We install and service flat-bed laser cutters, and customers keep asking for something that feeds them. I want our own servo cantilever loader: a column with an arm that lifts and swings, vacuum to pick raw steel sheet off a stack, and forks to bring the cut sheet away. Sheets go up to 3000 x 1500 mm and 500 kg. Thin oily ones stick together, and it must take only one. We'd sell about 60 a year.

It should lift at 100 mm/s, swing at 10 degrees/s and move the forks at 200 mm/s. Stack and cutter table are 2.7 m apart, centre to centre, side by side. Pick-up heights run from 200 to 1400 mm above the floor. On some sites the column stands on a raised foundation, and there it must pick from 150 mm below its own foot. The table is 1600 mm wide. Its slats run across it, 90 mm apart, open at both ends, with 70 mm free under the sheet. The vacuum must hold twice the load, as EN 13155 asks, and keep the sheet up for five minutes without power or air. Supply is 400 V three-phase, 3.8 kW at most, and air at 6 bar. It works inside a fenced cell, bolted to the customer's concrete floor. Column and controls get 1.4 x 1.0 m of floor under a 3 m ceiling. I'd like 1300 kg complete, because that's what our trailer takes.

Aim for 28,000 euros each in parts and hours. We're a steel fabrication shop: we cut, fold, weld and machine. Our longest mill bed takes 3 m, and at this volume I won't pay for casting patterns or moulds.

The designer's answer:

**What hangs on the arm**

A full-size sheet of 500 kg is 500 / (3 x 1.5 x 7850) = 0.0142 m thick, or 14.2 mm. I allow 295 kg for the head, 207 kg for two forks, 228 kg for the arm with its actuator and 130 kg for the carriage. The lift therefore raises 860 + 500 = 1360 kg, or 13.3 kN.

An arm of 2465 mm that swings 37.5 degrees each way moves the head 2 x 2465 x sin 37.5 = 3000 mm. With about 1000 kg at its tip, the moment at the swing axis is about 27 kN m.

**A column that keeps two rails straight**

The column is a welded box of 380 x 440 mm with 5 mm walls. Its front corner posts are 80 x 20 mm bars that carry size 45 profile rails, so no rail pulls on a thin wall. Four blocks stand in rows 600 mm apart. At full swing the forward moment of 25 kN m puts 21 kN on each block, and the sideways moment adds 14 kN. Together that is 35 kN against a static rating of 147 kN.

The arm is a box 450 mm deep with 4 mm webs and 6 mm flanges. Just outside the root bearings its stress is 27 kN m x 225 mm / 164 x 10⁶ mm⁴ = 37 MPa, and bending alone lowers the tip by about 1.5 mm. It turns on two tapered roller bearings 407 mm apart, which carry about 66 kN each. A tube between their housings takes the thrust that the tapers create.

**Lifting without a counterweight**

A counterweight for the moving parts and half the load would weigh 860 + 250 = 1110 kg. That nearly uses up the 1300 kg, so the motor lifts everything. A 15 N m servo and a worm gearbox of ratio 80 at 64% efficiency give 768 N m. On a sprocket radius of 53 mm that is just over 14.4 kN, against 13.3 kN needed. At 100 mm/s the motor turns at about 1440 rpm.

A single lifting screw would put the load on one nut. Two 16B roller chains cost little, and either holds the load alone, since it breaks only at 60 kN. Each has its own anchor, a jack screw to share the load, and a slack-chain switch. The gearbox rides on the drive shaft with a torque arm, and the motor hangs beside the column, below the ceiling.

**Swinging with little play, and staying square**

To bring about 6500 kg m² to 10 degrees/s in one second takes 6500 x 0.175 = 1.1 kN m. A gearmotor on the swing axis could give that, but 0.1 degree of backlash there moves the head 4.3 mm. I push the arm 1965 mm out instead, with a 40 x 10 ball screw. The motor gives 1.9 N m x 5 x 0.8 x 0.9 x 2π / 10 mm = 4.3 kN. The lever is never under 406 mm, so the torque is at least 1.7 kN m.

The tines must meet the gaps between slats wherever the arm stands, so the head may not turn. A servo on the head pivot would do that, but the cost aim speaks against another motor, gearbox and drive. A tie rod as long as the arm, 480 mm beside it, makes a parallelogram. At full swing its lever is 381 mm. Play of 0.2 mm then shifts the tines' tips, which start 905 mm from the pivot, sideways by 0.5 mm. A sealed slewing ring carries the head and lets cables through its middle.

**Taking one sheet and keeping it**

Twelve flat cups of 150 mm seal on about 142 mm. At 60 kPa below atmosphere they would hold 12 x 950 N = 11.4 kN, 2.3 times the load. But their centre lies 74 mm off the sheet's, which would leave the most loaded cup just under 2. The vacuum generator is therefore set to hold at least 65 kPa, which costs some air. Each cup has a shut-off valve for smaller sheets, whose weight limit has yet to be worked out, and check valves with a reservoir keep the vacuum.

Three bellows cups on a bar in front have a vacuum zone of their own. The bar hangs on two links. Two air cylinders tilt these by 13 degrees, which curls the edge up about 55 mm and lets air in under the top sheet.

**Forks that fit between slats**

Each fork has 31 tines of 25 x 40 x 1.5 mm tube at 90 mm pitch. Their tops lie 15 mm under the cup lips, so even the heaviest sheet just fits between, and the cups' sprung stems give way if it isn't flat. Even under a very thin sheet they reach only about 55 mm down, and the slats leave 70 mm. With 79 N per tine at 555 mm from the beam, the stress is 44 N m / 1910 mm³ = 23 MPa.

The forks' arms run at 765 and 855 mm from the centre, since they must pass each other when shut. Two motors would need matching, and a second drive. One servo turns a line shaft instead, and each pinion lies between two racks, one per fork. The shaft gives 1840 N. Drawing the tines from under 500 kg at a friction of 0.3 takes 1470 N. Notched combs hold the sheet back meanwhile.

**Cut, sawn, welded, then milled**

At 60 a year, without patterns or moulds, the structure is laser-cut plate and sawn tube, welded together. Welding pulls such frames out of line, so the seats of rails, blocks, bearings and slewing ring are milled or bored afterwards. The column, the arm and the forks are each under 3 m long and fit the mill bed. The head frame measures 3 m over its sensor tabs, but its seats lie within 1.9 m. Motors, gearboxes, rails, chains, ball screw, slewing ring and all electronics are bought.

**Cables and stopping**

Cables and air run through a drag chain beside the column, into the arm's root, along the arm and down through the head pivot. The cabinet hangs on the column's back to save floor. The stop button and the fence gates take the torque off all drives, apply the spring brakes and dump the air. The vacuum stays.

**Assembly and service**

Rails and lift drive go on the column first, then carriage and chains. The arm is hoisted between two lugs, and its hollow pin drops in from above. The actuator follows, then the finished head from below, the tie rod, covers and cabinet.

A loose post stands on the lower stop and ends the descent 32 mm before the head meets a flat floor. On a raised foundation it is left out, and the lower switch moves down. The head then reaches 338 mm below the foot; a lower foundation needs a shorter post, which isn't in the model yet. The first post also props the carriage for work on the chains.

For work on the head a second post, 1290 mm tall, takes its place in the lower stop. The short one would let the head down almost to the floor; this one keeps it at least 920 mm above. It bears 860 kg, or 8.4 kN, and even with its top free it would buckle only at 3.14² x 210 GPa x 0.126 x 10⁶ mm⁴ / (2 x 1290 mm)² = 39 kN. With the drive's peak of 28.8 kN on top it would bear 37 kN, so the PLC must limit the torque then. The gap under the lower bellows is only 687 mm high, so the bellows comes off first, by its two screws. When not in use, the post stands in a socket on the base plate, beside the column, and a set screw clamps it there.

**Check against the brief**

- Payload 500 kg: not yet shown; the lift uses 93% of its rated force on estimated masses, before rail friction, and starting draws on the motor's peak. If the measured current is too high, it needs a larger servo.
- Speeds of 100 mm/s, 10 degrees/s and 200 mm/s: met by the ratios at 1440, 2860 and 2980 rpm, where the motors are rated for 1460, 3020 and 3020; to be tested under load.
- Sideways move 2.7 m: met, 3.0 m. Over the stack the forks have to stay 50 mm short of fully open, which leaves 55 mm beside the cutter table.
- Pick-up from 200 to 1400 mm: met, 155 to 1585 mm between the limit switches.
- 150 mm below the foot: met, 215 mm without the post.
- Cutter table: met on pitch (90 mm), width (1720 mm between the stripper tubes) and depth (55 of 70 mm); fork sag under load to be tested.
- Twice the load on vacuum: met by calculation at 65 kPa for a centred sheet only; 950 x 65 / 60 = 1030 N against about 485 N on the most loaded cup is 2.1 times, still to be tested. Some 20 mm off centre leaves just 2.0, so the stack needs locating stops.
- Five minutes without supply, and single thin sheets: to be tested. The reservoir has to be sized from the leakage, and a sensor for a second sheet is missing.
- Supply: about 3.4 of 3.8 kW with the lift and one other axis at once, to be measured; 2.1 + 0.6 kW at the motors' shafts is about 3.2 kW with losses, and the controls take 0.24 kW. All three motors at full power would pass 3.8 kW, so the PLC must be programmed to keep the third axis still while two are running. Whether the ejectors reach 65 kPa on 6 bar is to be checked.
- Floor 1.4 x 1.0 m: met, 1.19 x 0.87 m for column and cabinet with the door shut. The swing drive rides on the carriage and reaches over the floor beside them, with its cables to a little over 0.9 m from the column's middle. Is that space free? Ceiling 3 m: met on a flat floor, 2.71 m at the top of the lift gearbox. Where 200 mm above the floor is 150 mm below the foot, the foundation adds 350 mm, and 3.06 m misses it. How high is the ceiling there?
- Customer's floor: with the arm straight out, each rear anchor pulls about 9 kN (22 kN m / 0.83 m / 3). At full swing one corner anchor pulls about 14 kN (17 / 0.83 / 3 + 16 / 0.75 / 3); the slab is to be checked on site.
- Mass 1300 kg: missed. With 648 kg for column, lift drive, cabinet and posts the sum is about 1508 kg, so the trailer cannot take it in one load. Would two trips do, one with the head and forks at 502 kg and one with the other 1006 kg? It also has to be worked out what the head rests on as it travels, since it can't stand on its tines. The model doesn't yet have this split into two loads.
- 28,000 euros: not costed. The head pivot without a motor, the single fork motor and the plain weldments serve it.

The main weak spot is that nothing catches the carriage if the drive shaft or gearbox breaks, because both chains hang on them. The fence has to keep people out from under it. That doesn't protect whoever goes in to service the head, so the carriage is set down on the taller post, without a sheet, before anyone reaches under the head. While that post is being put in, the carriage still hangs on the drive alone, with hands close below it. This stays open: a rail clamp or locking pin must hold it first, and the model has neither.

design.py (build123d, millimetres) builds the pieces and their assembly, and ends with product, the parts list, where each made piece names the folder of its shop programs. Its other words: bodies: what moves as one, the first standing still; joins: how the copies of a body hold; joints: a tree, each at 0 in the pose drawn; stops: copies that meet at the end of a range; loops: pins that close a linkage; couples: gears, screws, belts and cables; cables: drawn only; order: each copy with the way it comes from, and how far; show: about six seconds of the product at work; stands: false if it is held, hung or bolted down; mounted: what a wall, door or bench holds; slings: cloth or cord fast to two bodies; yearly: how many are made in a year; spec: the ratings, loads, sizes and flows of such a product; drives: what moves each axis; tools: tool points with their payload. Part 1 of 7:

FILE: design.py
"""Servo cantilever sheet loader: a lifting, swinging arm with suction cups and two unloading forks."""

import math
from functools import cache

from build123d import *


PX, NX, PY, NY, PZ, NZ = (1, 0, 0), (-1, 0, 0), (0, 1, 0), (0, -1, 0), (0, 0, 1), (0, 0, -1)
SIDES = (-1, 1)

# Standard fasteners
PITCH = {5: 0.8, 6: 1, 8: 1.25, 10: 1.5, 12: 1.75, 16: 2, 20: 2.5}
CLEAR = {4: 4.5, 5: 5.5, 6: 6.6, 8: 9, 10: 11, 12: 13.5, 16: 17.5, 20: 21}
CAP_HEAD = {5: (8.5, 4), 6: (10, 5), 8: (13, 6), 10: (16, 8), 12: (18, 10), 16: (24, 14)}  # ISO 4762: head, key
HEX_HEAD = {8: (13, 5.3), 10: (16, 6.4), 12: (18, 7.5), 16: (24, 10), 20: (30, 12.5), 24: (36, 15)}  # ISO 4017: flats, height
BUTTON_HEAD = {5: (9.5, 2.75, 3), 6: (10.5, 3.3, 4)}  # ISO 7380: head, height, key
TAPPING_PILOT = 3.2
SCREWS = {  # standard, diameter and length; class 10.9 or better, set with medium thread lock where no nut or washer locks them
    "Lift rail screw": ("ISO4762", 12, 35), "Carriage screw": ("ISO4762", 10, 30), "Anchor screw": ("ISO4762", 12, 40), "Anchor jack screw": ("ISO4017", 12, 50),
    "Tensioner screw": ("ISO4762", 8, 25), "Tensioner jack screw": ("ISO4017", 10, 80), "Inner bearing bolt": ("ISO4017", 16, 50), "Torque arm bolt": ("ISO4017", 16, 45), "Shaft end screw": ("ISO4017", 12, 30),
    "Bearing bolt": ("ISO4017", 12, 25), "Bearing set screw": ("ISO4026", 6, 6), "Idler set screw": ("ISO4026", 8, 16), "Key set screw": ("ISO4026", 8, 10), "Axle set screw": ("ISO4026", 5, 16),
    "Lift gearbox bolt": ("ISO4017", 12, 25), "Lift motor screw": ("ISO4762", 8, 25), "Motor screw": ("ISO4762", 6, 20), "Guide screw": ("ISO7380", 6, 12),
    "Top plate screw": ("ISO4762", 5, 12), "Bellows top screw": ("ISO7380", 5, 8), "Bellows screw": ("ISO7380", 5, 12), "Hand hole screw": ("ISO7380", 5, 8),
    "Tray screw": ("ISO7380", 5, 8), "Limit switch screw": ("ISO7380", 5, 12), "Drag chain screw": ("ISO4762", 6, 10), "Cap screw": ("ISO7380", 6, 12), "Arm cover screw": ("ISO7380", 6, 8),
    "Hood screw": ("ISO7380", 6, 8), "Hood side screw": ("ISO7380", 6, 12), "Lid screw": ("ISO7380", 5, 8), "Swivel pin screw": ("ISO4762", 6, 20),
    "Thrust cover screw": ("ISO4762", 6, 20), "Swing gearbox screw": ("ISO4762", 6, 90), "Guard screw": ("ISO7380", 6, 16), "Ball nut screw": ("ISO4762", 8, 30),
    "Guide ring screw": ("ISO4017", 10, 40), "Tie bolt": ("ISO4017", 20, 45), "Outer ring screw": ("ISO4762", 16, 40), "Inner ring screw": ("ISO4762", 16, 40),
    "Hub bolt": ("ISO4017", 16, 35), "Fork rail screw": ("ISO4762", 5, 16), "Fork block screw": ("ISO4762", 5, 14), "Fork gearbox screw": ("ISO4762", 8, 20),
    "Line bearing bolt": ("ISO4017", 10, 25), "Line set screw": ("ISO4026", 6, 5), "Rack screw": ("ISO4762", 6, 20), "Bridge screw": ("ISO4762", 8, 35),
    "Pressure pad screw": ("ISO4762", 5, 16), "Stop screw": ("ISO4762", 5, 20), "Holder screw": ("ISO4762", 6, 60), "Box screw": ("ISO4762", 6, 20),
    "Cabinet bolt": ("ISO4762", 8, 20), "Panel bolt": ("ISO4762", 8, 12), "Air unit screw": ("ISO4762", 6, 20), "Earth stud": ("ISO4017", 8, 25),
    "Post set screw": ("ISO4026", 8, 10),  # without thread lock, since it is loosened for each use of the post
}
WASHER = {8: (8.4, 16, 1.6), 12: (13, 24, 2.5), 16: (17, 30, 3)}  # ISO 7089
RIVET_NUT = {6: (9, 7, 15), 8: (11, 8, 18)}  # hole, start and end of the thread
INTERFERENCE = 0.04
FIXTURE_HOLE = 9  # for the screws that hold a weldment on the mill

LIFT_STROKE, LIFT_UP = 1850, 560
LIFT_DOWN = LIFT_STROKE - LIFT_UP
LIFT_FLOOR = 920  # on a flat floor the stop post ends the descent here, with the head 32 mm clear; over a pit or on a raised foundation it is left out
SWING_HALF, SWING_NOW = 37.5, -1.4  # 3000 mm of chord at the head
SWING_STOP = SWING_HALF + 2  # the buffers; the limit switches trip a degree before them
FORK_OPEN, FORK_SHUT = 50, 835  # the tips draw back behind the combs, and close to 40 mm
PEEL_ANGLE, PEEL_STROKE, PEEL_SWING = 13.2, 25, 9  # the bar swings in on its hangers as the sheet curls
DOOR_ANGLE = 120

# Column; x and y count from the swing axis, z from the floor
BASE_X, BASE_HALF, BASE_T = (-130, 820), 435, 20
ANCHORS = [(x, s * 375) for x in (-70, 450, 760) for s in SIDES] + [(-70, 0), (760, 0)]
COL_FRONT, COL_BACK, COL_HALF, COL_TOP = 225, 665, 190, 2696
WALL, FRONT_HALF, HEAD_PLATE, HEAD_PLATE_Z, TOP_T = 5, 115, 12, 2320, 3
COL_INSIDE = COL_HALF - WALL
GUSSET_T, GUSSET_H, GUSSET_TOP, GUSSET_FOOT, REAR_GUSSET_FOOT, REAR_GUSSET_Y = 8, 445, 65, 225, 145, 150
DIAPHRAGM_Z, RIB, RIB_Z = (715, 1530, 2305), (60, 8), (190, 355, 985, 1255, 1790, 2050)  # they back the rail pads
HEAD_TUBE, HEAD_TUBE_TOP = (60, 60, 4), 2690
HAND_HOLE, HAND_HOLE_D, HAND_COVER_D = (480, 1200), 120, 170
HAND_SCREWS = [(50 * i, 50 * j) for i in SIDES for j in SIDES]
GUIDE_X, GUIDE_SECTION, GUIDE_Z, GUIDE_SCREW_Z = 256, (30, 8), (750, 2300), (1030, 1220, 1620, 1960)
OIL_HOLE, OIL_HOLE_D = (495, 0), 20  # between the drive sprockets
TOP_SCREWS = [(x, s * (COL_HALF - HEAD_PLATE / 2)) for x in (260, 630) for s in SIDES]

# Profile rails: width, height, pitch, screw, counterbore and its depth; blocks: width, height, length, hole pattern, screw, thread depth
LIFT_RAIL, LIFT_BLOCK = (45, 38, 105, 12, 20, 17), (86, 70, 139, (60, 60), 10, 17)  # HGR45, HGH45CA: 35 kN on a block at full swing and load, C0 147 kN
FORK_RAIL, FORK_BLOCK = (20, 17.5, 60, 5, 9.5, 8.5), (44, 30, 77, (36, 32), 5, 6)  # HGR20, HGH20CA

# Carriage
CAR_X, CAR_T, CAR_HALF, CAR_Z = 220, 20, 175, (1345, 2085)
CAR_BACK = CAR_X + CAR_T
BLOCK_SEAT, RAIL_SEAT, SEAT_PLAY = 2, 3, 0.2  # the depths of seats that are milled after welding, with shoulders for the side load
RAIL_X, RAIL_Y, RAIL_Z, RAIL_PAD = CAR_BACK - BLOCK_SEAT + LIFT_BLOCK[1], 132, (50, 2650), (80, 20)
PAD_X, PAD_Z, HEAD_PAD_Z, HEAD_PAD_W = RAIL_X - RAIL_SEAT, (BASE_T, HEAD_PLATE_Z), (HEAD_PLATE_Z, 2690), 75  # butt-welded
WALL_X = PAD_X + RAIL_PAD[1]
WALL_BACK = WALL_X + WALL
RAIL_LENGTH, RAIL_MID = RAIL_Z[1] - RAIL_Z[0], sum(RAIL_Z) / 2
RAIL_HOLES = [LIFT_RAIL[2] * k for k in range(-12, 13)]
BLOCK_Z = (1415, 2015)
BLOCK_SCREWS = [(s * RAIL_Y + i * LIFT_BLOCK[3][1] / 2, z + j * LIFT_BLOCK[3][0] / 2) for s in SIDES for z in BLOCK_Z for i in SIDES for j in SIDES]
LUG_T, LOWER_LUG_Z, UPPER_LUG_Z, WEB_X, WEB_Y, WEB_T = 20, 1458, 1950, 115, 95, 10
LUG_HOLES, LUG_CABLE_HOLE = [(30, s * 90) for s in SIDES], (160, -45)  # to screw the lugs to the boring fixture, and for the switches' lead
CAR_HOLES = [(s * 55, z) for s in SIDES for z in (1365, 1440)] + [(0, 1995)]  # to screw the carriage to the milling fixture
FACE_T, FACE_WINDOW = 5, (110, 100)  # it closes the carriage to a box, so that both rails share the twist
SPARE_HOLES = [(y, z) for y in (118, 158) for z in (1690, 1735, 1780)]
LUG_OUTLINE = [(CAR_X, CAR_HALF), (170, CAR_HALF), (-45, 85), (-85, 35), (-85, -35), (-45, -85), (170, -CAR_HALF), (CAR_X, -CAR_HALF)]
CAP_TOP, CAP_T, CAP_POSTS = 2056, 2, [(150, s * 132) for s in SIDES] + [(-68, 0)]
CAP_LINE = [(216, 182), (-65, 182), (-150, 100), (-150, -100), (-65, -182), (216, -182)]
# A pleat opens to 102 mm and shuts to 2: the upper cover goes from 45 to 2040 mm and needs 51 to 1901, the lower from 31 to 1330 and needs 35 to 1160
BELLOWS_X, BELLOWS_HALF, PLEATS, BELLOWS_FRAME, BELLOWS_TAB, BELLOWS_SCREW_Y = (208, 263), 176, (13, 20), (2, 3), 16, 120
BELLOWS_TOP_SCREWS = [(sum(BELLOWS_X) / 2, s * BELLOWS_SCREW_Y) for s in SIDES]
BUFFER_X, BUFFER_D, BUFFER_H, BUFFER_STUD = 290, 50, 30, (10, 15)
STRIKER_X, STRIKER_Z, UPPER_STRIKER_Z = 310, (1380, 1420), (2030, 2055)
LIFT_STOP_Z = (STRIKER_Z[0] - BUFFER_H - LIFT_DOWN, UPPER_STRIKER_Z[1] + LIFT_UP + BUFFER_H)
STOP_POST, POST_SPIGOT = (40, LIFT_DOWN - LIFT_FLOOR), (25, 38)
SERVICE_POST, SERVICE_POST_AT = (40, LIFT_DOWN), (330, 260)  # it props the carriage at the height drawn here, and is kept beside the column
SWITCH_D, SWITCH_LENGTH, SWITCH_NUT, CHAIN_SWITCH_Z = 18, 62, (24, 4), 2420  # the swing's and the chains' switches
LIMIT, LIMIT_X, LIMIT_EARLY, LIMIT_SCREWS = (28, 56, 8), 275, 25, [(0, s * 20) for s in SIDES]  # the lift's switches trip so far before the buffers
DOG_T, DOG_Z = 3, (1760, 1880)
DOG_LINE = [(CAR_X - DOG_T, -150), (CAR_X - DOG_T, -205), (LIMIT_X + 15, -205)]
LIMIT_Z = (DOG_Z[0] - LIFT_FLOOR + LIMIT_EARLY, DOG_Z[1] + LIFT_UP - LIMIT_EARLY)
SPARE_LIMIT_Z, LIMIT_ENTRY = LIMIT_Z[0] - STOP_POST[1], (400, LIMIT_Z[0])  # the lower switch moves down when the post is left out
SWING_BUFFER, SWING_BUFFER_AT, EAR_T, EAR_EDGE, SWING_SWITCH_R = (50, 40), (120, 145, 1918), 20, 50, 145  # EAR_EDGE: the angle of the edge that trips the switch
SWING_SWITCHES = [(SWING_SWITCH_R * math.cos(math.radians(EAR_EDGE + 1)), s * SWING_SWITCH_R * math.sin(math.radians(EAR_EDGE + 1))) for s in SIDES]

# Lift drive: 16B roller chains on sprockets of 13 teeth
CHAIN_PITCH, CHAIN_ROLLER, CHAIN_PLATE, CHAIN_INNER, CHAIN_OUTER, CHAIN_Y, SPROCKET_TEETH = 25.4, 15.9, 21, 17, 36, 50, 13  # the outer width is over the pins
SPROCKET_R = CHAIN_PITCH / 2 / math.sin(math.pi / SPROCKET_TEETH)
SPROCKET_HUB, SET_SCREW_AT = 32, 24
FRONT_IDLER, DRIVE_AXIS, SNUB_IDLER, FOOT_IDLER = (360, 2535), (505, 2560), (505, 2395), (360, 505)  # a loop of 181 pitches, two of them the anchor
CHAIN_X = FRONT_IDLER[0] - SPROCKET_R
CHAIN_PIN, LINK_GAP = 8.28, 25.6  # a connecting link's pins, and the room between its plates
SHAFT_D, IDLER_END, DRIVE_D, DRIVE_END, DRIVE_STUB, SLIP, SHAFT_FILLET = 50, 35, 55, 40, 45, 0.02, 2  # the drive shaft bends with 53 MPa at the keys
SPROCKET_KEY, GEARBOX_KEY = (16, 10, 6, 50), (14, 9, 5.5, 125)  # DIN 6885: width, height, depth in the shaft, length
END_THREAD = (12, 26)  # in the shaft's end, to draw the gearbox against the shoulder
ANCHOR_Z, ANCHOR_T, ANCHOR_TOP, ANCHOR_SET = 1895, 22, 2045, 4  # each chain has its own, and is set to its half of the load by a jack screw
ANCHOR_SCREW_Z, JACK_X, JACK_LUG, JACK_LUG_Z = (1992, 2028), 278, (52, 40, 25), 2055
ANCHOR_SCREWS = [(s * CHAIN_Y, z) for s in SIDES for z in ANCHOR_SCREW_Z]
TENSIONER_T, TENSIONER_HALF, TENSIONER_Z, CHEEK_Y, CHEEK_T, AXLE_D = 8, 103, (FOOT_IDLER[1] - 125, FOOT_IDLER[1] + 10), 72, 8, 20
TENSIONER_Y, TENSIONER_SCREW_Z, TAKE_UP, BACKING = 94, (FOOT_IDLER[1] - 105, FOOT_IDLER[1] - 29), (-4, 24), (12, 18, 110)  # the take-up is two pitches of chain
DRAW_X, DRAW_LUG, DRAW_LUG_Z = 306, (25, 20), 324  # two screws draw the tensioner down
TENSIONER_SCREWS = [(s * TENSIONER_Y, z) for s in SIDES for z in TENSIONER_SCREW_Z]

# Flange bearings: bore, bolt holes, bolt, flange thickness, housing, its height, ring, its height
FLANGE_40 = (40, [(50.75 * i, 50.75 * j) for i in SIDES for j in SIDES], 12, 13, 94, 36, 53, 48)
FLANGE_35 = (35, [(65 * i, 0) for i in SIDES], 12, 15, 86, 34, 47, 45)
FLANGE_55, FLANGE_SIDE = (55, [(65 * i, 65 * j) for i in SIDES for j in SIDES], 16, 18, 122, 43, 70, 58), {40: 130, 55: 162}  # UCF211, inside the column
UCFL204 = (20, [(45 * i, 0) for i in SIDES], 10, 11, 58, 24, 30, 34)

# Servo motors: flange, length, flange thickness, spigot, bolt circle, bolt, shaft, shaft length
SERVO_130, SERVO_80 = (130, 215, 12, 110, 145, 8, 22, 55), (80, 145, 10, 70, 90, 6, 19, 30)
PLUG_Y = 16
# Worm gearboxes: centre distance, half length, back, front, width, bell, worm, hub, screw and its depth, tapped holes in each side face, motor
WORM_130 = (130, 146, 147, 187, 162, 14, 45, 65, (12, 21), [(107.5 * math.cos(math.radians(a)), 107.5 * math.sin(math.radians(a))) for a in range(0, 360, 45)], SERVO_130)
WORM_50 = (50, 60, 60, 84, 80, 20, 25, 36, (8, 12), [(30 * i, 30 * j) for i in SIDES for j in SIDES], SERVO_80)
WORM_40 = (40, 50, 50, 71, 78, 25, 18, 28, (6, 11), [(26.5 * i, 26.5 * j) for i in SIDES for j in SIDES], SERVO_80)
LIFT_RATIO, SWING_RATIO, FORK_RATIO = 80, 5, 50
GEARBOX_GAP = 48
GEARBOX_Y = -COL_HALF - GEARBOX_GAP - WORM_130[4] / 2
GEARBOX_BOLTS = [(DRIVE_AXIS[0] + y, DRIVE_AXIS[1] - x) for x, y in WORM_130[9] if max(x, -y) < 100]  # six of the eight; the idlers' bearings stand before the others
TORQUE_PIN, TORQUE_ARM_T, TORQUE_BUSH, END_WASHER = (620, 2345), 8, (16, 32, 20), (13, 60, 6)  # the gearbox rides on the shaft, and a torque arm holds it
TORQUE_ARM_HOLES = [(68, -127), (92, -172)]  # to screw it to the mill's plate
TORQUE_BUSH_Y = (TORQUE_ARM_T + TORQUE_BUSH[2]) / 2 - COL_HALF - GEARBOX_GAP

# Drag chain and cable ways
DRAG_X, DRAG_R, DRAG_DEEP, DRAG_Y, DRAG_LOOP_Z, DRAG_TOP, DRAG_WALL = 315, 140, 40, (-315, -215), 1095, 1770, 1.5
DRAG_EAR, DRAG_SCREW_Z = 33, 1755
LANES, EARTH_LANE, SWITCH_LANE = [-228 - 15 * k for k in range(6)], -220, -310
ENTRY_Z, ENTRY, ENTRY_Y = 1835, (110, 26), (sum(DRAG_Y) / 2, 20)
MOTOR_ENTRY, INLET, GLAND, GLAND_D = (555, 2090), (935, -120), (880, 170), 25
AIR_HOLES = ((-110, 560), (590, 1750))  # the air tube runs up inside the column, from the rear wall to the side wall
TRAY_X, TRAY_T, TRAY_SCREWS = (400, 700), 2, [(430, 1812), (630, 1812)]
TRAY_LINE = [(-COL_HALF, 1795), (-COL_HALF, 1868), (-335, 1868), (-335, 1830)]

# Cabinet
CAB_X, CAB_Y, CAB_Z, CAB_T, CAB_LIP = (705, 1012), (-350, 250), (680, 1880), 1.5, 25
DOOR_X, DOOR_T, DOOR_GAP, DOOR_SEAL = 1027, 2, 2, (8, 15)  # the seal's distance from the edge and its width
CAB_MID_Y, CAB_MID_X = sum(CAB_Y) / 2, (CAB_X[0] + DOOR_X) / 2
CAB_LINE = [(CAB_X[1], CAB_Y[1] - CAB_LIP), (CAB_X[1], CAB_Y[1]), (CAB_X[0], CAB_Y[1]), (CAB_X[0], CAB_Y[0]), (CAB_X[1], CAB_Y[0]), (CAB_X[1], CAB_Y[0] + CAB_LIP)]
CAB_BAR, CAB_BAR_LENGTH, CAB_BAR_Z, CAB_BOLT_Y = (40, 40, 4), 560, (790, 1700), 260
CAB_BOLTS = [(CAB_MID_Y + s * CAB_BOLT_Y, z) for z in CAB_BAR_Z for s in SIDES]
VENT, VENT_CUT, VENT_Z, VENT_SCREWS = 160, 124, (1640, 900), [(70 * i, 70 * j) for i in SIDES for j in SIDES]
DOOR_LINE = [(CAB_X[1] + DOOR_GAP, CAB_Y[0]), (DOOR_X, CAB_Y[0]), (DOOR_X, CAB_Y[1]), (CAB_X[1] + DOOR_GAP, CAB_Y[1])]
HINGE_D, HINGE_PIN, HINGE_H, HINGE_Z = 12, (7, 28), 40, (860, 1700)
HINGE_AT = (CAB_X[1] - 5, CAB_Y[1] + HINGE_D / 2 + 0.5)
LOCKS, LOCK_D, LOCK_REACH = [(-300, z) for z in (930, 1630)], 22, 35
PANEL_GAP, PANEL_T, PANEL_HALF, PANEL_Z, EAR = 15, 2, 245, (950, 1730), 8
PANEL_BOLTS = [(CAB_MID_Y + s * (PANEL_HALF - 20), z) for z in (PANEL_Z[0] + 20, PANEL_Z[1] - 20) for s in SIDES]
SHELL_STUD = (885, 1290)  # the cabinet's earth stud
PANEL_STUD, DOOR_STUD, GUSSET_STUD, CARRIAGE_STUD, EARTH_X = (-230, 975), (120, 960), (35, 400), (80, -440), 850  # the other studs, and the earth wires' lane
EARTH_WASHER = (8.4, 15, 0.8)  # DIN 6798
PANEL_X = CAB_X[0] + CAB_T + PANEL_GAP + PANEL_T
# Units on the mounting panel: width, height, depth, and their places
LIFT_DRIVE, SMALL_DRIVE, RESISTOR = (90, 190, 190, [(40, 1570)]), (55, 170, 170, [(-150, 1570), (-70, 1570)]), (50, 200, 40, [(140, 1570)])
PLC, SUPPLY, RELAY = (150, 90, 85, [(-200, 1300)]), (60, 125, 115, [(-40, 1300)]), (100, 100, 115, [(70, 1300)])
BREAKER, CONTACTOR, TERMINALS = (54, 85, 75, [(140, 1060)]), (45, 80, 90, [(60, 1060), (0, 1060)]), (160, 50, 50, [(-170, 1060)])
AIR_UNIT = (130, 130, 70, [(30, 560)])  # outside, on the column's rear wall under the cabinet
AIR_SCREWS = [(y, z + s * (AIR_UNIT[1] / 2 + EAR)) for y, z in AIR_UNIT[3] for s in SIDES]
PANEL_UNITS = (LIFT_DRIVE, SMALL_DRIVE, RESISTOR, PLC, SUPPLY, RELAY, BREAKER, CONTACTOR, TERMINALS)
PANEL_SCREWS = [(y, z + s * (unit[1] / 2 + EAR)) for unit in PANEL_UNITS for y, z in unit[3] for s in SIDES]
# Units in the door: width and height of the cut-out, and their places
SCREEN, STOP_BUTTON, RESET_BUTTON, MAIN_SWITCH = (190, 136, -50, 1560), (40, 40, 60, 1380), (40, 40, -50, 1410), (50, 50, 20, 1130)
DOOR_UNITS = (SCREEN, STOP_BUTTON, RESET_BUTTON, MAIN_SWITCH)
DOOR_UNIT_SCREWS = [(y + s * (w / 2 + EAR), z) for w, h, y, z in DOOR_UNITS for s in SIDES]

# Arm; x counts along it from the swing axis
ARM_LENGTH, ARM_HALF, ARM_Z, ARM_TAIL = 2465, 100, (1490, 1940), 40
ARM_WEB, ARM_FLANGE, FLANGE_Z, BULKHEAD_T = 4, 6, (1495, 1919), 4
ARM_INSIDE = ARM_HALF - ARM_WEB
BULKHEAD_X = (-120, -1150, -1912, -2047, -2225)  # one behind each end of the push lugs
ARM_COVER, ARM_COVER_X, ARM_COVER_T = (1250, 180), -1225, 2
ARM_COVER_SCREWS = [(x, s * 76) for x in (-600, -200, 200, 600) for s in SIDES]
HOUSING_D, HOUSING_H, HOUSING_Z, SEAL_H = 150, 55, (1484, 1946), 12
ROOT_TUBE, HOUSING_SPIGOT, BOSS_PLAY = (127, 3), 3, 0.3  # the tube joins the housings to one boss, and takes the tapered bearings' thrust
ROOT_BORE, ROOT_OUTER, ROOT_WIDTH, PIN_HEAD, PIN_HOLLOW, PIN_THREAD = 80, 125, 29, 95, 56, 75  # bearing 32016
ROOT_SEAT, INNER_SEAL = ROOT_OUTER - INTERFERENCE, (ROOT_BORE, 110, 10)  # P7; the grease is packed between two seals
BEARING_Z = (HOUSING_Z[0] + SEAL_H + 1, HOUSING_Z[1] - SEAL_H - 1)
PIN_Z = (LOWER_LUG_Z - 18, UPPER_LUG_Z + LUG_T + 5)
TIP_PLATE, TIP_T, TIP_HALF, TIP_GUSSET_X, NOSE_TOP, NOSE_T = (-190, 200), 16, 190, 81, 1565, 6  # x from the head pivot
RING_SEAT, RING_PLAY, RING_HOLE, RING_ACCESS = 2, 0.25, 160, 32  # the depth of the slewing ring's seats, which centre it, the cables' way, and holes over the inner ring's screws
TIP_HOLES = [(i * 165, j * 165) for i in SIDES for j in SIDES]  # to screw the plate to the milling fixture
HOOD_T, HOOD_TOP, HOOD_HALF, RIM_T = 2, 2019, 192, 5
HOOD_FRONT = [(-23, HOOD_TOP), (-192, 1572), (-192, 1491)]
HOOD_REAR = [(235, 1491), (235, 1566), (398, HOOD_TOP)]
LID_SCREWS = [(x, y) for x in (-4, 187, 378) for y in (-176, 0, 176) if (x, y) != (187, 0)]
HOOD_SCREWS, HOOD_SIDE_SCREW = [(-75, 1520), (0, 1520), (75, 1520), (0, 1548)], (170, 1499)

# Swing actuator and tie rod
PUSH_Z, PUSH_LUG, PUSH_LUG_T, SWIVEL = 1578, (-1965, -165), 12, (-110, -535)
OUTRIGGER, OUTRIGGER_X, OUTRIGGER_Y, OUTRIGGER_FOOT, OUTRIGGER_TOP = (80, 160, 4), 100, (-400, -125), 16, 12
OUTRIGGER_Z = LOWER_LUG_Z + LUG_T + OUTRIGGER_FOOT
SWIVEL_BLOCK, SWIVEL_JOURNAL, SWIVEL_BUSH, SWIVEL_PIN = (70, 80, 110), 20, (23, 15), 25
SWIVEL_PIN_SCREWS = [(0, s * 23) for s in SIDES]
THRUST_BORE, THRUST_OUTER, THRUST_WIDTH, THRUST_HOLE, THRUST_COVER_T = 25, 52, 30, 44, 10  # a pair of 7205
THRUST_SCREWS = [(33 * i, 14 * j) for i in SIDES for j in SIDES]
SCREW_D, SCREW_LEAD, SCREW_END, SCREW_STUB, NUT_X = 40, 10, 1200, 18, 579
NUT_D, NUT_LENGTH, NUT_FLANGE, NUT_HOUSING = 63, 79, (93, 14), (95, 100)  # SFU4010
NUT_SCREWS = [(39 * math.cos(math.radians(a)), 39 * math.sin(math.radians(a))) for side in (0, 180) for a in range(side - 45, side + 46, 30)]  # DIN 69051
PUSH_TUBE, TIE_TUBE = (60, 3), (40, 3)
GUIDE_RING = (53.6, 20, 10.2)  # on the screw's end: it runs in the push tube, and the nut cannot pass it
EYE_D, EYE_T, EYE_LENGTH, EYE_BUSH, EYE_PIN = 52, 22, 80, (23, 30, 1.5), (20, 50, 16, 22)  # bush: seat and flange; pin ISO 7379: shoulder and thread
EYE_GAP = EYE_T + 2 * EYE_BUSH[2] + 0.4
ROD_END_BALL, ROD_END_LENGTH, ROD_END_THREAD = 25, 77, 34  # PHS20, M20 x 1.5
TIE_OFFSET, TIE_Z, TIE_PLUG_AT, TIE_STUD, PLUG_COLLAR, TIE_BOSS, THIN_NUT = 480, 1460, 190, (45, 180), 8, (32, 5.5), 10
GUARD_T, GUARD_HALF, GUARD_SCREWS = 5, 38, (5, 35)
GUARD_LINE = [(250, -70), (250, WORM_40[2] + GUARD_T), (-45, WORM_40[2] + GUARD_T)]

# Head pivot and hub; from here on x and y count from the head pivot
RING_OUTER, RING_RACE, RING_BORE, RING_H, RING_STEP = 372, 292, 200, 40, 10
RING_BOLTS = [(168 * math.cos(math.radians(a)), 168 * math.sin(math.radians(a))) for a in range(15, 360, 30)]
HUB_BOLTS = [(123 * math.cos(math.radians(22.5 + 45 * k)), 123 * math.sin(math.radians(22.5 + 45 * k))) for k in range(8)]
HUB_TOP, HUB_FLANGE_T, HUB_TUBE, HUB_GUSSETS, CABLE_HOLE = ARM_Z[0] - RING_H - RING_STEP, 16, (194, 5), 8, 120
HUB_SEAT = (RING_BORE - RING_PLAY, RING_RACE + 2)
HUB_HOLES = [(i * 175, 0) for i in SIDES] + [(0, 175), (0, -300)]  # to screw the flange to the milling fixture
HUB_PLATE, HUB_PLATE_T, HUB_PAD, HUB_PAD_X, HUB_PAD_BOLT = (640, 790), 12, (120, 50, 20), 250, 32
HUB_WASHER = (16.2, 27.4, 3.5)  # DIN 127, pressed flat

# Head frame
FRAME_TOP, BEAM, POST, CUP_BAR, STRIPPER = 1255, (50, 120, 2.5), (50, 50, 2), (40, 40, 2), (40, 80, 2)
BEAM_Z, CROSS_X, LONG_Y, SIDE_Y, BRACE_X = FRAME_TOP - BEAM[1] / 2, 640, 365, 880, 315
HUB_Z = FRAME_TOP + HUB_PAD[2]
HUB_PLATE_BOLTS = [(i * HUB_PAD_X + k * HUB_PAD_BOLT, j * LONG_Y) for i in SIDES for j in SIDES for k in SIDES]
STRIPPER_TOP, STRIPPER_LENGTH, COMB_T, COMB_Z, TAB_T = 1120, 2900, 3, (990, 1075), 5
CORNER_T, CORNER_X, CORNER_Y, CORNER_SLOT_X, CORNER_GUSSET_Y = 10, 590, (490, 940), 735, (540, 840)
CORNER_SLOTS = {-1: (675, 760), 1: (610, 695, 780)}
CORNER_SEAT, CORNER_HOLES = (46, 1), [(690, 515), (695, 915)]  # the blocks' seat is milled after welding, with the frame screwed down by these holes
BAR_Z, END_BARS, MID_BARS, BAR_POST_T, STUB_END = FRAME_TOP - CUP_BAR[1] / 2, (-985, 1230), (-415, 445), 8, {-1: 480, 1: 595}
FRONT_BAR, BAR_POST_Y = (40, 40, 3), SIDE_Y + 14  # the posts stand over the stripper tubes' outer walls
BAR_HALF = BAR_POST_Y - BAR_POST_T / 2

# Forks
TINE, TINES, TINE_PITCH, TINE_TOP, TINE_TIP, TINE_BEVEL = (25, 40, 1.5), 31, 90, 1035, 855, 15
TINE_X = [TINE_PITCH * (k - TINES // 2) for k in range(TINES)]
FORK_BEAM, FORK_LENGTH, FORK_OUT = (70, 110, 2.5), 2800, 1845
FORK_IN = FORK_OUT - FORK_BEAM[0]
FORK_ARM, FORK_ARM_X, FORK_ARM_END, CLEAT, FORK_PAD = (50, 70, 3), {-1: 765, 1: 855}, 345, (120, 10), (30, 11)
FORK_ARM_Z, CLEAT_Y = TINE_TOP + FORK_BEAM[1], FORK_IN - CLEAT[1]
CLEAT_Z, FORK_GUSSET_T, FORK_GUSSET_TOE = (1 - FORK_BEAM[1], FORK_ARM[1] + 6), 15, 8  # cleat and gusset reach the beam's corners, so that neither ends on a thin flat wall
FORK_PAD_Z, FORK_RAIL_Y, FORK_BLOCK_Y = FORK_ARM_Z + FORK_ARM[1], (395, 1755), (540, 870)
FORK_RAIL_LENGTH, FORK_RAIL_MID, FORK_RAIL_Z = FORK_RAIL_Y[1] - FORK_RAIL_Y[0], sum(FORK_RAIL_Y) / 2, FORK_PAD_Z + FORK_PAD[1]
FORK_RAIL_HOLES = [FORK_RAIL[2] * k for k in range(-11, 12)]
FORK_BLOCK_SCREWS = [(i * FORK_BLOCK[3][1] / 2, y + j * FORK_BLOCK[3][0] / 2) for y in FORK_BLOCK_Y for i in SIDES for j in SIDES]
STOP_OFFSET, STOP_T, STOP_W, STOP_BUFFER, STOP_Z, STOP_SCREWS = 45, 20, 30, 25, 1185, (-8, 8)
STOP_DOG_H, STOP_DOG_T = 40, 10  # the dog's buffer ends the opening, and the tab's buffer the shutting
STOP_Y = CLEAT_Y - FORK_SHUT - STOP_BUFFER - STOP_T / 2
STOP_DOG_Y = STOP_Y - FORK_OPEN - STOP_BUFFER - (STOP_T + STOP_DOG_T) / 2
MODULE, PINION_TEETH, RACK, RACK_X, LINE_SHAFT, LINE_Y = 2, 32, 20, 730, 20, -530
PINION_R = MODULE * PINION_TEETH / 2
SHIM, PAD_SHIM, BACKLASH = 1, 0.7, 0.3  # each mesh is set by peeling or adding shims, under the lower racks and over the pressure pads
LINE_Z = FORK_ARM_Z + SHIM + RACK - MODULE + PINION_R
RACK_TOP = LINE_Z + PINION_R + RACK - MODULE
LOWER_RACK_Y, UPPER_RACK_Y, SHELF, BRIDGE_T = (-1405, -445), (-605, FORK_RAIL_Y[0]), (40, 8), 7
LOWER_RACK_SCREWS, UPPER_RACK_SCREWS = [-1365 + 220 * k for k in range(5)], (356, 384)
BRIDGE_Y, BRIDGE_SCREWS, PRESSURE_PAD, PAD_SCREWS = (FORK_ARM_END + FORK_RAIL_Y[0]) / 2, (-12, 12), (20, 60, 8), (-18, 18)
BRIDGE_X, BRIDGE_W, BRIDGE_LIP, BRIDGE_LEG, BRIDGE_PLAY = (-141, 21), 50, 3, 5, 0.1  # from the fork arm's middle
COUPLING_X, COUPLING_PIN, PINION_X, PINION_PIN, BEARING_PAD_T = 180, 28, 728, -22, 15
FORK_BRACKET_T = 10

# Suction cups
CUP_LIP, CUP_D, CUP_H, BELLOWS_CUP_D, BELLOWS_CUP_H, STEM_OFFSET, CUP_Y = 1050, 150, 45, 130, 80, 60, 635
# Holders: the bar's x, y, and the side of the bar on which the stem stands
HOLDERS = [(x, y, side) for x, side in zip(END_BARS, SIDES) for y in (-CUP_Y, 0, CUP_Y)]
HOLDERS += [(x, y, side * way) for x, side in zip(MID_BARS, SIDES) for y, way in ((-445, -1), (55, 1), (560, -1))]
CUPS = [(x + side * STEM_OFFSET, y) for x, y, side in HOLDERS]
HOLDER_W, HOLDER_HALF, HOLDER_FOOT, HOLDER_REACH, HOLDER_SCREWS, CLAMP_T = 30, 35, 12, 78, (-26, 26), 8
STEM_TOP, SLEEVE, VALVE_PORT = 1272, 82, (18, 11)

# Peeler
PEEL_Y, PEEL_HINGE, PEEL_REAR, PEEL_FRONT, PEEL_PIN = 335, (-1155, 1193), (-1022, 1290), (-1385, 1290), 12
PEEL_LINK_T, PEEL_CHEEK_T, PEEL_GAP = 15, 8, 16
PEEL_HANG, HANG_GAP, HANG_RANGE = 30, (15, 6), (-23, 12)  # the bar hangs on pins so far above its top, and has this room beside and under the links
PEEL_BAR, PEEL_BAR_AT, PEEL_BAR_LENGTH, PEEL_CUP_Y, PEEL_STEM_TOP = (50, 50, 3), (-1400, 1195), 1480, (-610, 0, 610), 1237
TUBE_HOLE, TUBE_ENTRY_Y, TUBE_EXIT_Y, TUBE_OFFSET = 25, -852, [s * (PEEL_Y - 45) for s in SIDES], 35  # for the air and vacuum tubes
BAR_HOLE, FRONT_BAR_HOLES, PEEL_BAR_HOLES, LONG_BEAM_HOLE = 16, (230, 695), (210, 515), (20, 370)  # spare ways for tubes, on both sides of the middle
STEM_SLEEVE = (27, 3)  # so that the stems' nuts clamp through solid metal
CYLINDER_BORE, CYLINDER_ROD, CYLINDER_X, CYLINDER_PORTS = 50, 20, (53, 193), (68, 178)

# Boxes and sensors on the head: depth, width, height, and y
VACUUM_BOX, JUNCTION_BOX, VALVE_BOX = (100, 190, 110, -730), (100, 190, 110, 730), (70, 120, 90, -740)
BOX_X = CROSS_X - BEAM[0] / 2
CORNER_SENSOR, SENSOR_Z, SENSOR_ROD, FORK_SENSOR_X, FORK_SENSOR_SCREWS = (1460, 985), 966, 170, 430, (-22, 22)

# Frames of the links
ARM = Rot(0, 0, SWING_NOW)
TIP = ARM * Pos(-ARM_LENGTH, 0, 0)
HEAD = Pos(TIP.position)
PUSH_SPAN = (ARM * Pos(*PUSH_LUG, 0)).position - Vector(*SWIVEL, 0)
PUSH_LENGTH = PUSH_SPAN.length
PUSH = Plane((*SWIVEL, PUSH_Z), x_dir=PUSH_SPAN, z_dir=PZ).location
PUSH_TUBE_X = (NUT_X + NUT_HOUSING[1], PUSH_LENGTH - EYE_LENGTH - PLUG_COLLAR)
TIE = Pos(0, -TIE_OFFSET, TIE_Z) * ARM
TIE_ENDS = [TIE * Rot(0, 0, 180), TIE * Pos(-ARM_LENGTH, 0, 0)]
LIFT_BOX = Plane((DRIVE_AXIS[0], GEARBOX_Y, DRIVE_AXIS[1]), x_dir=NZ, z_dir=NY).location
SPINDLE = PUSH * Plane((0, 0, 0), x_dir=PY, z_dir=PX).location
SWING_BOX = SPINDLE * Pos(0, 0, -(SWIVEL_BLOCK[0] + WORM_40[4]) / 2)
FORK_BOX = HEAD * Plane((0, LINE_Y, LINE_Z), x_dir=PZ, z_dir=NX).location
LIFT_MOTOR, SWING_MOTOR, FORK_MOTOR = (frame * Plane((size[1] + size[5], -size[0], 0), x_dir=plugs, z_dir=NX).location for frame, size, plugs in ((LIFT_BOX, WORM_130, PY), (SWING_BOX, WORM_40, NZ), (FORK_BOX, WORM_50, NZ)))
CYLINDERS = [HEAD * Pos(PEEL_REAR[0], s * PEEL_Y, PEEL_REAR[1]) * Rot(0, 0, 180) for s in SIDES]
PEEL_PIVOT = (PEEL_BAR_AT[0], PEEL_BAR_AT[1] + PEEL_BAR[1] / 2 + PEEL_HANG)
FORK_ARMS = [(i * FORK_ARM_X[s], s, i) for s in SIDES for i in SIDES]  # x, the fork's side, front or rear


# Features


def slab(x, y, z, mode=Mode.ADD):
    """A box between the limits x, y and z."""
    with Locations((min(x), min(y), min(z))):
        Box(max(x) - min(x), max(y) - min(y), max(z) - min(z), align=Align.MIN, mode=mode)


def both(half):
    return -half, half


def bosses(d, length, starts, way, mode=Mode.ADD):
    with Locations(*[Plane(p, z_dir=way) for p in starts]):
        Cylinder(d / 2, length, align=(Align.CENTER, Align.CENTER, Align.MIN), mode=mode)


def holes(d, depth, starts, way):
    bosses(d, depth, starts, way, Mode.SUBTRACT)


def blind_threads(d, depth, starts, way):
    """Tapped holes, drilled three pitches deeper."""
    holes(d, depth, starts, way)
    holes(d - PITCH[d], depth + 3 * PITCH[d], starts, way)


def hexagon(flats, z0, z1, mode=Mode.ADD):
    with BuildSketch(Plane.XY.offset(z0)) as outline:
        RegularPolygon(flats / 2, 6, major_radius=False)
    extrude(outline.sketch, amount=z1 - z0, mode=mode)


def turned(profile, axis=Axis.Z, mode=Mode.ADD):
    """Revolves a profile of (diameter, length) points."""
    with BuildSketch(Plane.XZ if axis == Axis.Z else Plane.XY) as section:
        Polygon(*[(z, d / 2) if axis == Axis.X else (d / 2, z) for d, z in profile], align=None)
    revolve(section.sketch, axis, mode=mode)


def ring(inner, outer, z0, z1, edge=0.0):
    """The profile of a ring with chamfered outer edges."""
    rim = [(outer - 2 * edge, z0), (outer, z0 + edge), (outer, z1 - edge), (outer - 2 * edge, z1)] if edge else [(outer, z0), (outer, z1)]
    return [(inner, z0), *rim, (inner, z1)]


def box_tube(section, length, along):
    """Hollow section (width, height, wall) with corners of twice the wall, centred on the origin."""
    width, height, wall = section
    with BuildSketch({"X": Plane.YZ, "Y": Plane.XZ, "Z": Plane.XY}[along].offset(-length / 2)) as outline:
        RectangleRounded(width, height, 2 * wall)
        RectangleRounded(width - 2 * wall, height - 2 * wall, wall, mode=Mode.SUBTRACT)
    extrude(outline.sketch, amount=length)


def bend_radius(thickness):
    return 1.5 * thickness


def folded(plane, line, thickness):
    """The section of a sheet whose outside follows the line, which bends to the left only."""
    points = [Vector(p) for p in line]
    normals = [Vector(0, 0, 1).cross(b - a).normalized() for a, b in zip(points, points[1:])]
    inside = [p + (m + n) * (thickness / (1 + m.dot(n))) for p, m, n in zip(points, normals[:1] + normals, normals + normals[-1:])]
    with BuildSketch(plane) as section:
        with BuildLine():
            FilletPolyline(*points, radius=bend_radius(thickness) + thickness)
            FilletPolyline(*inside, radius=bend_radius(thickness))
            Line(points[0], inside[0])
            Line(points[-1], inside[-1])
        make_face()
    return section.sketch


def circles(d, centres):
    """Round holes in the open sketch."""
    with Locations(*centres):
        Circle(d / 2, mode=Mode.SUBTRACT)


def window(width, height, centres, corner=8):
    """Rounded windows in the open sketch."""
    with Locations(*centres):
        RectangleRounded(width, height, corner, mode=Mode.SUBTRACT)


def outline(*points, mode=Mode.ADD):
    Polygon(*points, align=None, mode=mode)


def span(x, y, mode=Mode.ADD):
    """A rectangle between the limits x and y, in the open sketch."""
    outline((x[0], y[0]), (x[1], y[0]), (x[1], y[1]), (x[0], y[1]), mode=mode)


def around(centre, pattern):
    return [(centre[0] + u, centre[1] + v) for u, v in pattern]


def groove(middle, width, play):
    return middle - (width + play) / 2, middle + (width + play) / 2


def upright(thickness):
    """The sketch plane of a plate that stands along x, centred on y = 0."""
    return Plane.XZ.offset(-thickness / 2)


def keyway(key, z, top):
    """Cuts a round-ended keyway along z into a shaft, whose surface lies at y = top."""
    with BuildSketch(Plane((0, top - key[2], z), x_dir=PZ, z_dir=PY)) as slot:
        SlotOverall(key[3], key[0])
    extrude(slot.sketch, amount=key[2] + 1, mode=Mode.SUBTRACT)


# Standard parts


def make_cap_screw(d, length):
    head, key = CAP_HEAD[d]
    with BuildPart() as screw:
        turned([(0, -length), (d - 1.2, -length), (d, 0.6 - length), (d, 0), (head, 0), (head, 0.9 * d), (head - 0.2 * d, d), (0, d)])
        hexagon(key, 0.45 * d, d, Mode.SUBTRACT)
    return screw.part


def make_hex_bolt(d, length):
    flats, height = HEX_HEAD[d]
    with BuildPart() as bolt:
        turned([(0, -length), (d - 1.2, -length), (d, 0.6 - length), (d, 0), (0, 0)])
        hexagon(flats, 0, height)
    return bolt.part


def make_button_screw(d, length):
    head, height, key = BUTTON_HEAD[d]
    with BuildPart() as screw:
        turned([(0, -length), (d - 1.2, -length), (d, 0.6 - length), (d, 0), (head, 0), (head, 0.15 * height), (0.85 * head, 0.5 * height), (1.25 * key, height), (0, height)])
        hexagon(key, 0.4 * height, height, Mode.SUBTRACT)
    return screw.part


@cache
def make_screw(name):
    standard, d, length = SCREWS[name]
    return {"ISO4762": make_cap_screw, "ISO4017": make_hex_bolt, "ISO7380": make_button_screw, "ISO4026": make_set_screw}[standard](d, length)


def make_tapping_screw():
    with BuildPart() as screw:
        turned([(0, -13), (0.8, -13), (4.2, -9.6), (4.2, 0), (8, 0), (8, 2), (5.2, 3.5), (0, 3.5)])
    return screw.part


def make_set_screw(d, length):
    with BuildPart() as screw:
        turned([(0, -length), (d - 1.2, -length), (d, 0.6 - length), (d, 0), (0, 0)])
        hexagon(d / 2, -0.4 * d, 0, Mode.SUBTRACT)
    return screw.part


def make_nut(d, height, collar=0):
    with BuildPart() as nut:
        hexagon(HEX_HEAD[d][0], 0, height)
        if collar:
            turned([(0, height), (1.4 * d, height), (1.2 * d, height + collar), (0, height + collar)])
        holes(d, height + collar, [(0, 0, 0)], PZ)
    return nut.part


def make_shoulder_screw(d, length, thread, thread_length):
    end, head, height = -length - thread_length, 1.5 * d, 0.7 * d
    with BuildPart() as screw:
        turned([(0, end), (thread - 1.2, end), (thread, end + 0.6), (thread, -length), (d - 1, -length), (d - 0.04, 0.5 - length), (d - 0.04, 0), (head, 0), (head, height - 1), (head - 2, height), (0, height)])
        hexagon(d / 2, 0.4 * height, height, Mode.SUBTRACT)
    return screw.part


def make_flanged_bush(bore, bush, length):
    """The flange stands on z = 0, and the bush points down."""
    seat, flange, thickness = bush
    with BuildPart() as piece:
        turned([(bore, -length), (seat - 0.6, -length), (seat + INTERFERENCE, 0.6 - length), (seat + INTERFERENCE, 0), (flange, 0), (flange, thickness), (bore, thickness)])
    return piece.part


def make_rivet_nut(d):
    """With a flush head; the bulge that forms behind the wall is left off"""
    hole, start, end = RIVET_NUT[d]
    with BuildPart() as nut:
        turned([(d + 1, 0), (hole, 0), (hole, -end), (d, -end), (d, -start), (d + 1, -start)])
    return nut.part


def make_lock_nut(d, flats, height):
    with BuildPart() as nut:
        hexagon(flats, 0, height)
        holes(d, height, [(0, 0, 0)], PZ)
    return nut.part


def make_gland():
    """Its thread points to -z."""
    with BuildPart() as gland:
        turned([(0, -10), (GLAND_D, -10), (GLAND_D, 0), (28, 0), (28, 26), (20, 33), (0, 33)])
        hexagon(30, 0, 6)
        hexagon(30, 12, 24)
        holes(14.1, 43, [(0, 0, -10)], PZ)
    return gland.part


def make_slotted_nut(d, outer, height):
    with BuildPart() as nut:
        turned(ring(d, outer, 0, height, 1))
        with PolarLocations(outer / 2, 4):
            Box(outer / 14, outer / 10, 3 * height, mode=Mode.SUBTRACT)
    return nut.part


def make_ring(inner, outer, height):
    with BuildPart() as piece:
        turned(ring(inner, outer, 0, height))
    return piece.part


def make_pin(d, length):
    with BuildPart() as pin:
        turned(ring(0, d, 0, length, 0.6))
    return pin.part


def make_stud(d, length):
    with BuildPart() as stud:
        turned(ring(0, d, -length, 0, 0.6))
    return stud.part


def make_clip(groove, outer, thickness):
    with BuildPart() as clip:
        with BuildSketch():
            Circle(outer / 2)
            circles(groove, [(0, 0)])
            span((0, outer), both(0.3 * groove), Mode.SUBTRACT)
        extrude(amount=thickness)
    return clip.part


def make_key(key):
    with BuildPart() as piece:
        with BuildSketch():
            SlotOverall(key[3], key[0])
        extrude(amount=key[1])
    return piece.part


def make_buffer(d, height, stud, stud_length):
    with BuildPart() as buffer:
        turned([(0, -stud_length), (stud, -stud_length), (stud, 0), (d, 0), (d, height - 3), (d - 6, height), (0, height)])
    return buffer.part


def make_anchor():
    """Only the part of an M24 resin anchor that stands above the floor, in one with its washer and nut"""
    with BuildPart() as anchor:
        turned([(0, -BASE_T), (24, -BASE_T), (24, 0), (44, 0), (44, 4), (24, 4), (24, 38), (20, 40), (0, 40)])
        hexagon(HEX_HEAD[24][0], 4, 25)
    return anchor.part


def make_grommet(wall):
    with BuildPart() as grommet:
        for z, height, grow in ((-2, 2, 8), (0, wall, 0), (wall, 2, 3)):
            with BuildSketch(Plane.XY.offset(z)):
                RectangleRounded(ENTRY[0] + grow, ENTRY[1] + grow, 8)
                window(ENTRY[0] - 8, ENTRY[1] - 8, [(0, 0)], 4)
            extrude(amount=height)
    return grommet.part


def make_round_grommet(hole, wall):
    with BuildPart() as grommet:
        turned([(hole - 5, -2), (hole + 5, -2), (hole + 5, 0), (hole, 0), (hole, wall), (hole + 3, wall), (hole, wall + 2), (hole - 5, wall + 2)])
    return grommet.part


def rail_section(rail, gap=0.0):
    half, height = rail[0] / 2 + gap, rail[1]
    side = [(half, 0), (half, 0.3 * height + gap), (0.7 * half + gap, 0.45 * height + gap), (0.7 * half + gap, 0.6 * height - gap), (half, 0.75 * height - gap), (half, height + gap)]
    return side + [(-y, z) for y, z in reversed(side)]


def make_rail(rail, length, places):
    with BuildPart() as piece:
        with BuildSketch(Plane.YZ.offset(-length / 2)):
            outline(*rail_section(rail))
        extrude(amount=length)
        holes(CLEAR[rail[3]], rail[1], [(x, 0, 0) for x in places], PZ)
        holes(rail[4], rail[5], [(x, 0, rail[1]) for x in places], NZ)
    return piece.part


def block_holes(block):
    return [(i * block[3][0] / 2, j * block[3][1] / 2, block[1]) for i in SIDES for j in SIDES]


def make_rail_block(rail, block):
    width, height, length = block[:3]
    with BuildPart() as piece:
        slab(both(0.36 * length), both(width / 2), (0.15 * height, height))
        slab(both(length / 2), both(width / 2 - 1), (0.15 * height, height - 1))
        with BuildSketch(Plane.YZ.offset(-length / 2)):
            outline(*rail_section(rail, 0.05))
        extrude(amount=length, mode=Mode.SUBTRACT)
        holes(block[4], block[5], block_holes(block), NZ)
    return piece.part


def make_bearing_housing(unit):
    bore, bolts, bolt, flange, housing, height, race, _ = unit
    with BuildPart() as piece:
        with BuildSketch():
            if len(bolts) == 4:
                RectangleRounded(FLANGE_SIDE[bore], FLANGE_SIDE[bore], 14)
            else:
                reach, ear = bolts[1][0], bolt + 2
                outline((-reach - 6, ear - 2), (-reach - 6, 2 - ear), (-12, -housing / 2), (12, -housing / 2), (reach + 6, 2 - ear), (reach + 6, ear - 2), (12, housing / 2), (-12, housing / 2))
                with Locations(*bolts):
                    Circle(ear)
            circles(CLEAR[bolt], bolts)
        extrude(amount=flange)
        turned(ring(0, housing - 2, 1, height, 3))
        holes(race + 0.1, height, [(0, 0, 0)], PZ)
        holes(race + 6, 4, [(0, 0, 0)], PZ)
    return piece.part


def make_bearing_insert(unit):
    bore, *_, race, height = unit
    with BuildPart() as piece:
        turned(ring(bore, race, 3, height, 0.5))
        holes(6, race, [(0, 0, height - 5)], PY)
    return piece.part


def motor_bolts(servo, z):
    return [(i * servo[4] / math.sqrt(8), j * servo[4] / math.sqrt(8), z) for i in SIDES for j in SIDES]

def make_servo_stator(servo):
    """Case, windings, brake and encoder; the flange face lies on z = 0."""
    side, length, flange, spigot, _, bolt, shaft, _ = servo
    with BuildPart() as motor:
        with BuildSketch():
            RectangleRounded(side, side, side / 16)
        extrude(amount=-0.8 * length)
        with BuildSketch(Plane.XY.offset(-flange)):
            with GridLocations(side, side, 2, 2):
                RectangleRounded(0.38 * side, 0.38 * side, side / 16)
        extrude(amount=-length, mode=Mode.SUBTRACT)
        with BuildSketch(Plane.XY.offset(-0.8 * length)):
            RegularPolygon(0.47 * side, 8, major_radius=False, rotation=22.5)
        extrude(amount=-0.2 * length)
        bosses(spigot, 3, [(0, 0, 0)], PZ)
        bosses(22, 28, [(side / 2 - 6, s * PLUG_Y, 25 - length) for s in SIDES], PX)
        holes(CLEAR[bolt], flange, motor_bolts(servo, 0), NZ)
        holes(shaft + 0.2, 0.85 * length, [(0, 0, 3)], NZ)
        holes(0.52 * side + 1, 0.5 * length + 2, [(0, 0, -19)], NZ)
    return motor.part


def make_servo_rotor(servo):
    side, length, *_, shaft, reach = servo
    with BuildPart() as rotor:
        bosses(shaft, 0.8 * length + reach, [(0, 0, reach)], NZ)
        bosses(0.52 * side, 0.5 * length, [(0, 0, -20)], NZ)
        slab((0, shaft / 2 + 2.5), both(3), (8, reach - 2))
    return rotor.part


def bell_bolts(size):
    return [(size[1] + size[5], y - size[0], z) for y, z, _ in motor_bolts(size[10], 0)]


def side_holes(size, side):
    return [(x, y, side * size[4] / 2) for x, y in size[9]]


def make_worm_case(size, ribbed=False, guard=()):
    """The output turns about z; the worm lies along x, with the motor at +x."""
    centre, half, back, front, width, bell, worm, hub, screw, _, servo = size
    with BuildPart() as case:
        with BuildSketch(Plane.YZ.offset(-half)) as section:
            span((-front, back), both(width / 2))
            fillet(section.vertices().group_by(Axis.X)[0], width / (3 if ribbed else 12))
        extrude(amount=2 * half)
        slab((half, half + bell), (-centre - servo[0] / 2, -centre + servo[0] / 2), both(servo[0] / 2))
        if ribbed:
            with BuildSketch(Plane.XY.offset(width / 2)):  # between the side flange, the ribs and the feet
                span(both(half - 16), (-front, back - 16))
                circles(240, [(0, 0)])
                for angle in (45, 135):
                    Rectangle(4 * half, 12, rotation=angle, mode=Mode.SUBTRACT)
            extrude(amount=-26, mode=Mode.SUBTRACT)
            turned(ring(hub + 35, 180, width / 2 - 6, width / 2), mode=Mode.SUBTRACT)
            with BuildSketch(Plane.XY.offset(-width / 2)):  # the feet stand out at the corners
                with Locations((0, back), Pos(-half, 20) * Rot(0, 0, 90), Pos(half, 20) * Rot(0, 0, 90)):
                    RectangleRounded(160, 36, 14)
            extrude(amount=width, mode=Mode.SUBTRACT)
        for side in SIDES:
            holes(*screw, side_holes(size, side), (0, 0, -side))
        holes(hub + 0.2, width, [(0, 0, -width / 2)], PZ)
        holes(2 * centre - worm + 0.6, 0.3 * width + 1, [(0, 0, -0.15 * width - 0.5)], PZ)
        holes(worm + 0.2, 1.8 * half + bell, [(half + bell, -centre, 0)], NX)
        holes(worm + 2.2, 12.2, [(0.9 - 0.8 * half, -centre, 0)], PX)
        holes(servo[6] + 13, servo[7] + 6, [(half + bell, -centre, 0)], NX)
        holes(servo[3] + 0.05, 4, [(half + bell, -centre, 0)], NX)
        holes(servo[5], 14, bell_bolts(size), NX)
        if guard:
            holes(6, 12, [(x, back, 0) for x in guard], NY)
    return case.part


def make_worm(size):
    """The input shaft with its keyed socket and its bearing; it stands in the motor's frame."""
    half, bell, worm, (*_, shaft, reach) = size[1], size[5], size[6], size[10]
    end = 1.8 * half + bell - 1
    with BuildPart() as piece:
        turned([(shaft, 5), (shaft + 12, 5), (shaft + 12, reach + 5), (worm, reach + 5), (worm, end - 12), (worm + 2, end - 12), (worm + 2, end), (0, end), (0, reach + 1), (shaft, reach + 1)])
        slab((0, shaft / 2 + 2.7), both(3), (5, reach + 1), Mode.SUBTRACT)
    return piece.part


def make_worm_wheel(size, bore=0, key=None):
    """With a keyed hollow shaft, or else with a solid shaft that comes out on both sides."""
    centre, width, worm, hub = size[0], size[4], size[6], size[7]
    with BuildPart() as wheel:
        bosses(2 * centre - worm - 0.4, 0.3 * width, [(0, 0, -0.15 * width)], PZ)
        turned(ring(bore, hub, 1 - width / 2, width / 2 - 1))
        if bore:
            mouth, lead = width / 2 - 1, bore / 18
            turned([(0, -mouth), (bore + 2 * lead, -mouth), (bore, lead - mouth), (bore, mouth - lead), (bore + 2 * lead, mouth), (0, mouth)], mode=Mode.SUBTRACT)
            slab((-bore / 2 - key[1] + key[2] - 0.2, 0), both(key[0] / 2), both(width / 2), Mode.SUBTRACT)
        else:
            turned(ring(0, 25, *both(COUPLING_X - 5), 1))
            holes(6, 25, [(0, -12.5, s * (COUPLING_X - COUPLING_PIN)) for s in SIDES], PY)
    return wheel.part


# Column


def make_base_plate():
    with BuildPart() as plate:
        with BuildSketch() as plan:
            span(BASE_X, both(BASE_HALF))
            fillet(plan.vertices(), 20)
            circles(26, ANCHORS)
            window(290, 320, [(492, 0)], 40)  # for the grout
            window(245, 640, [(87, 0)], 50)
        extrude(amount=BASE_T)
    return plate.part
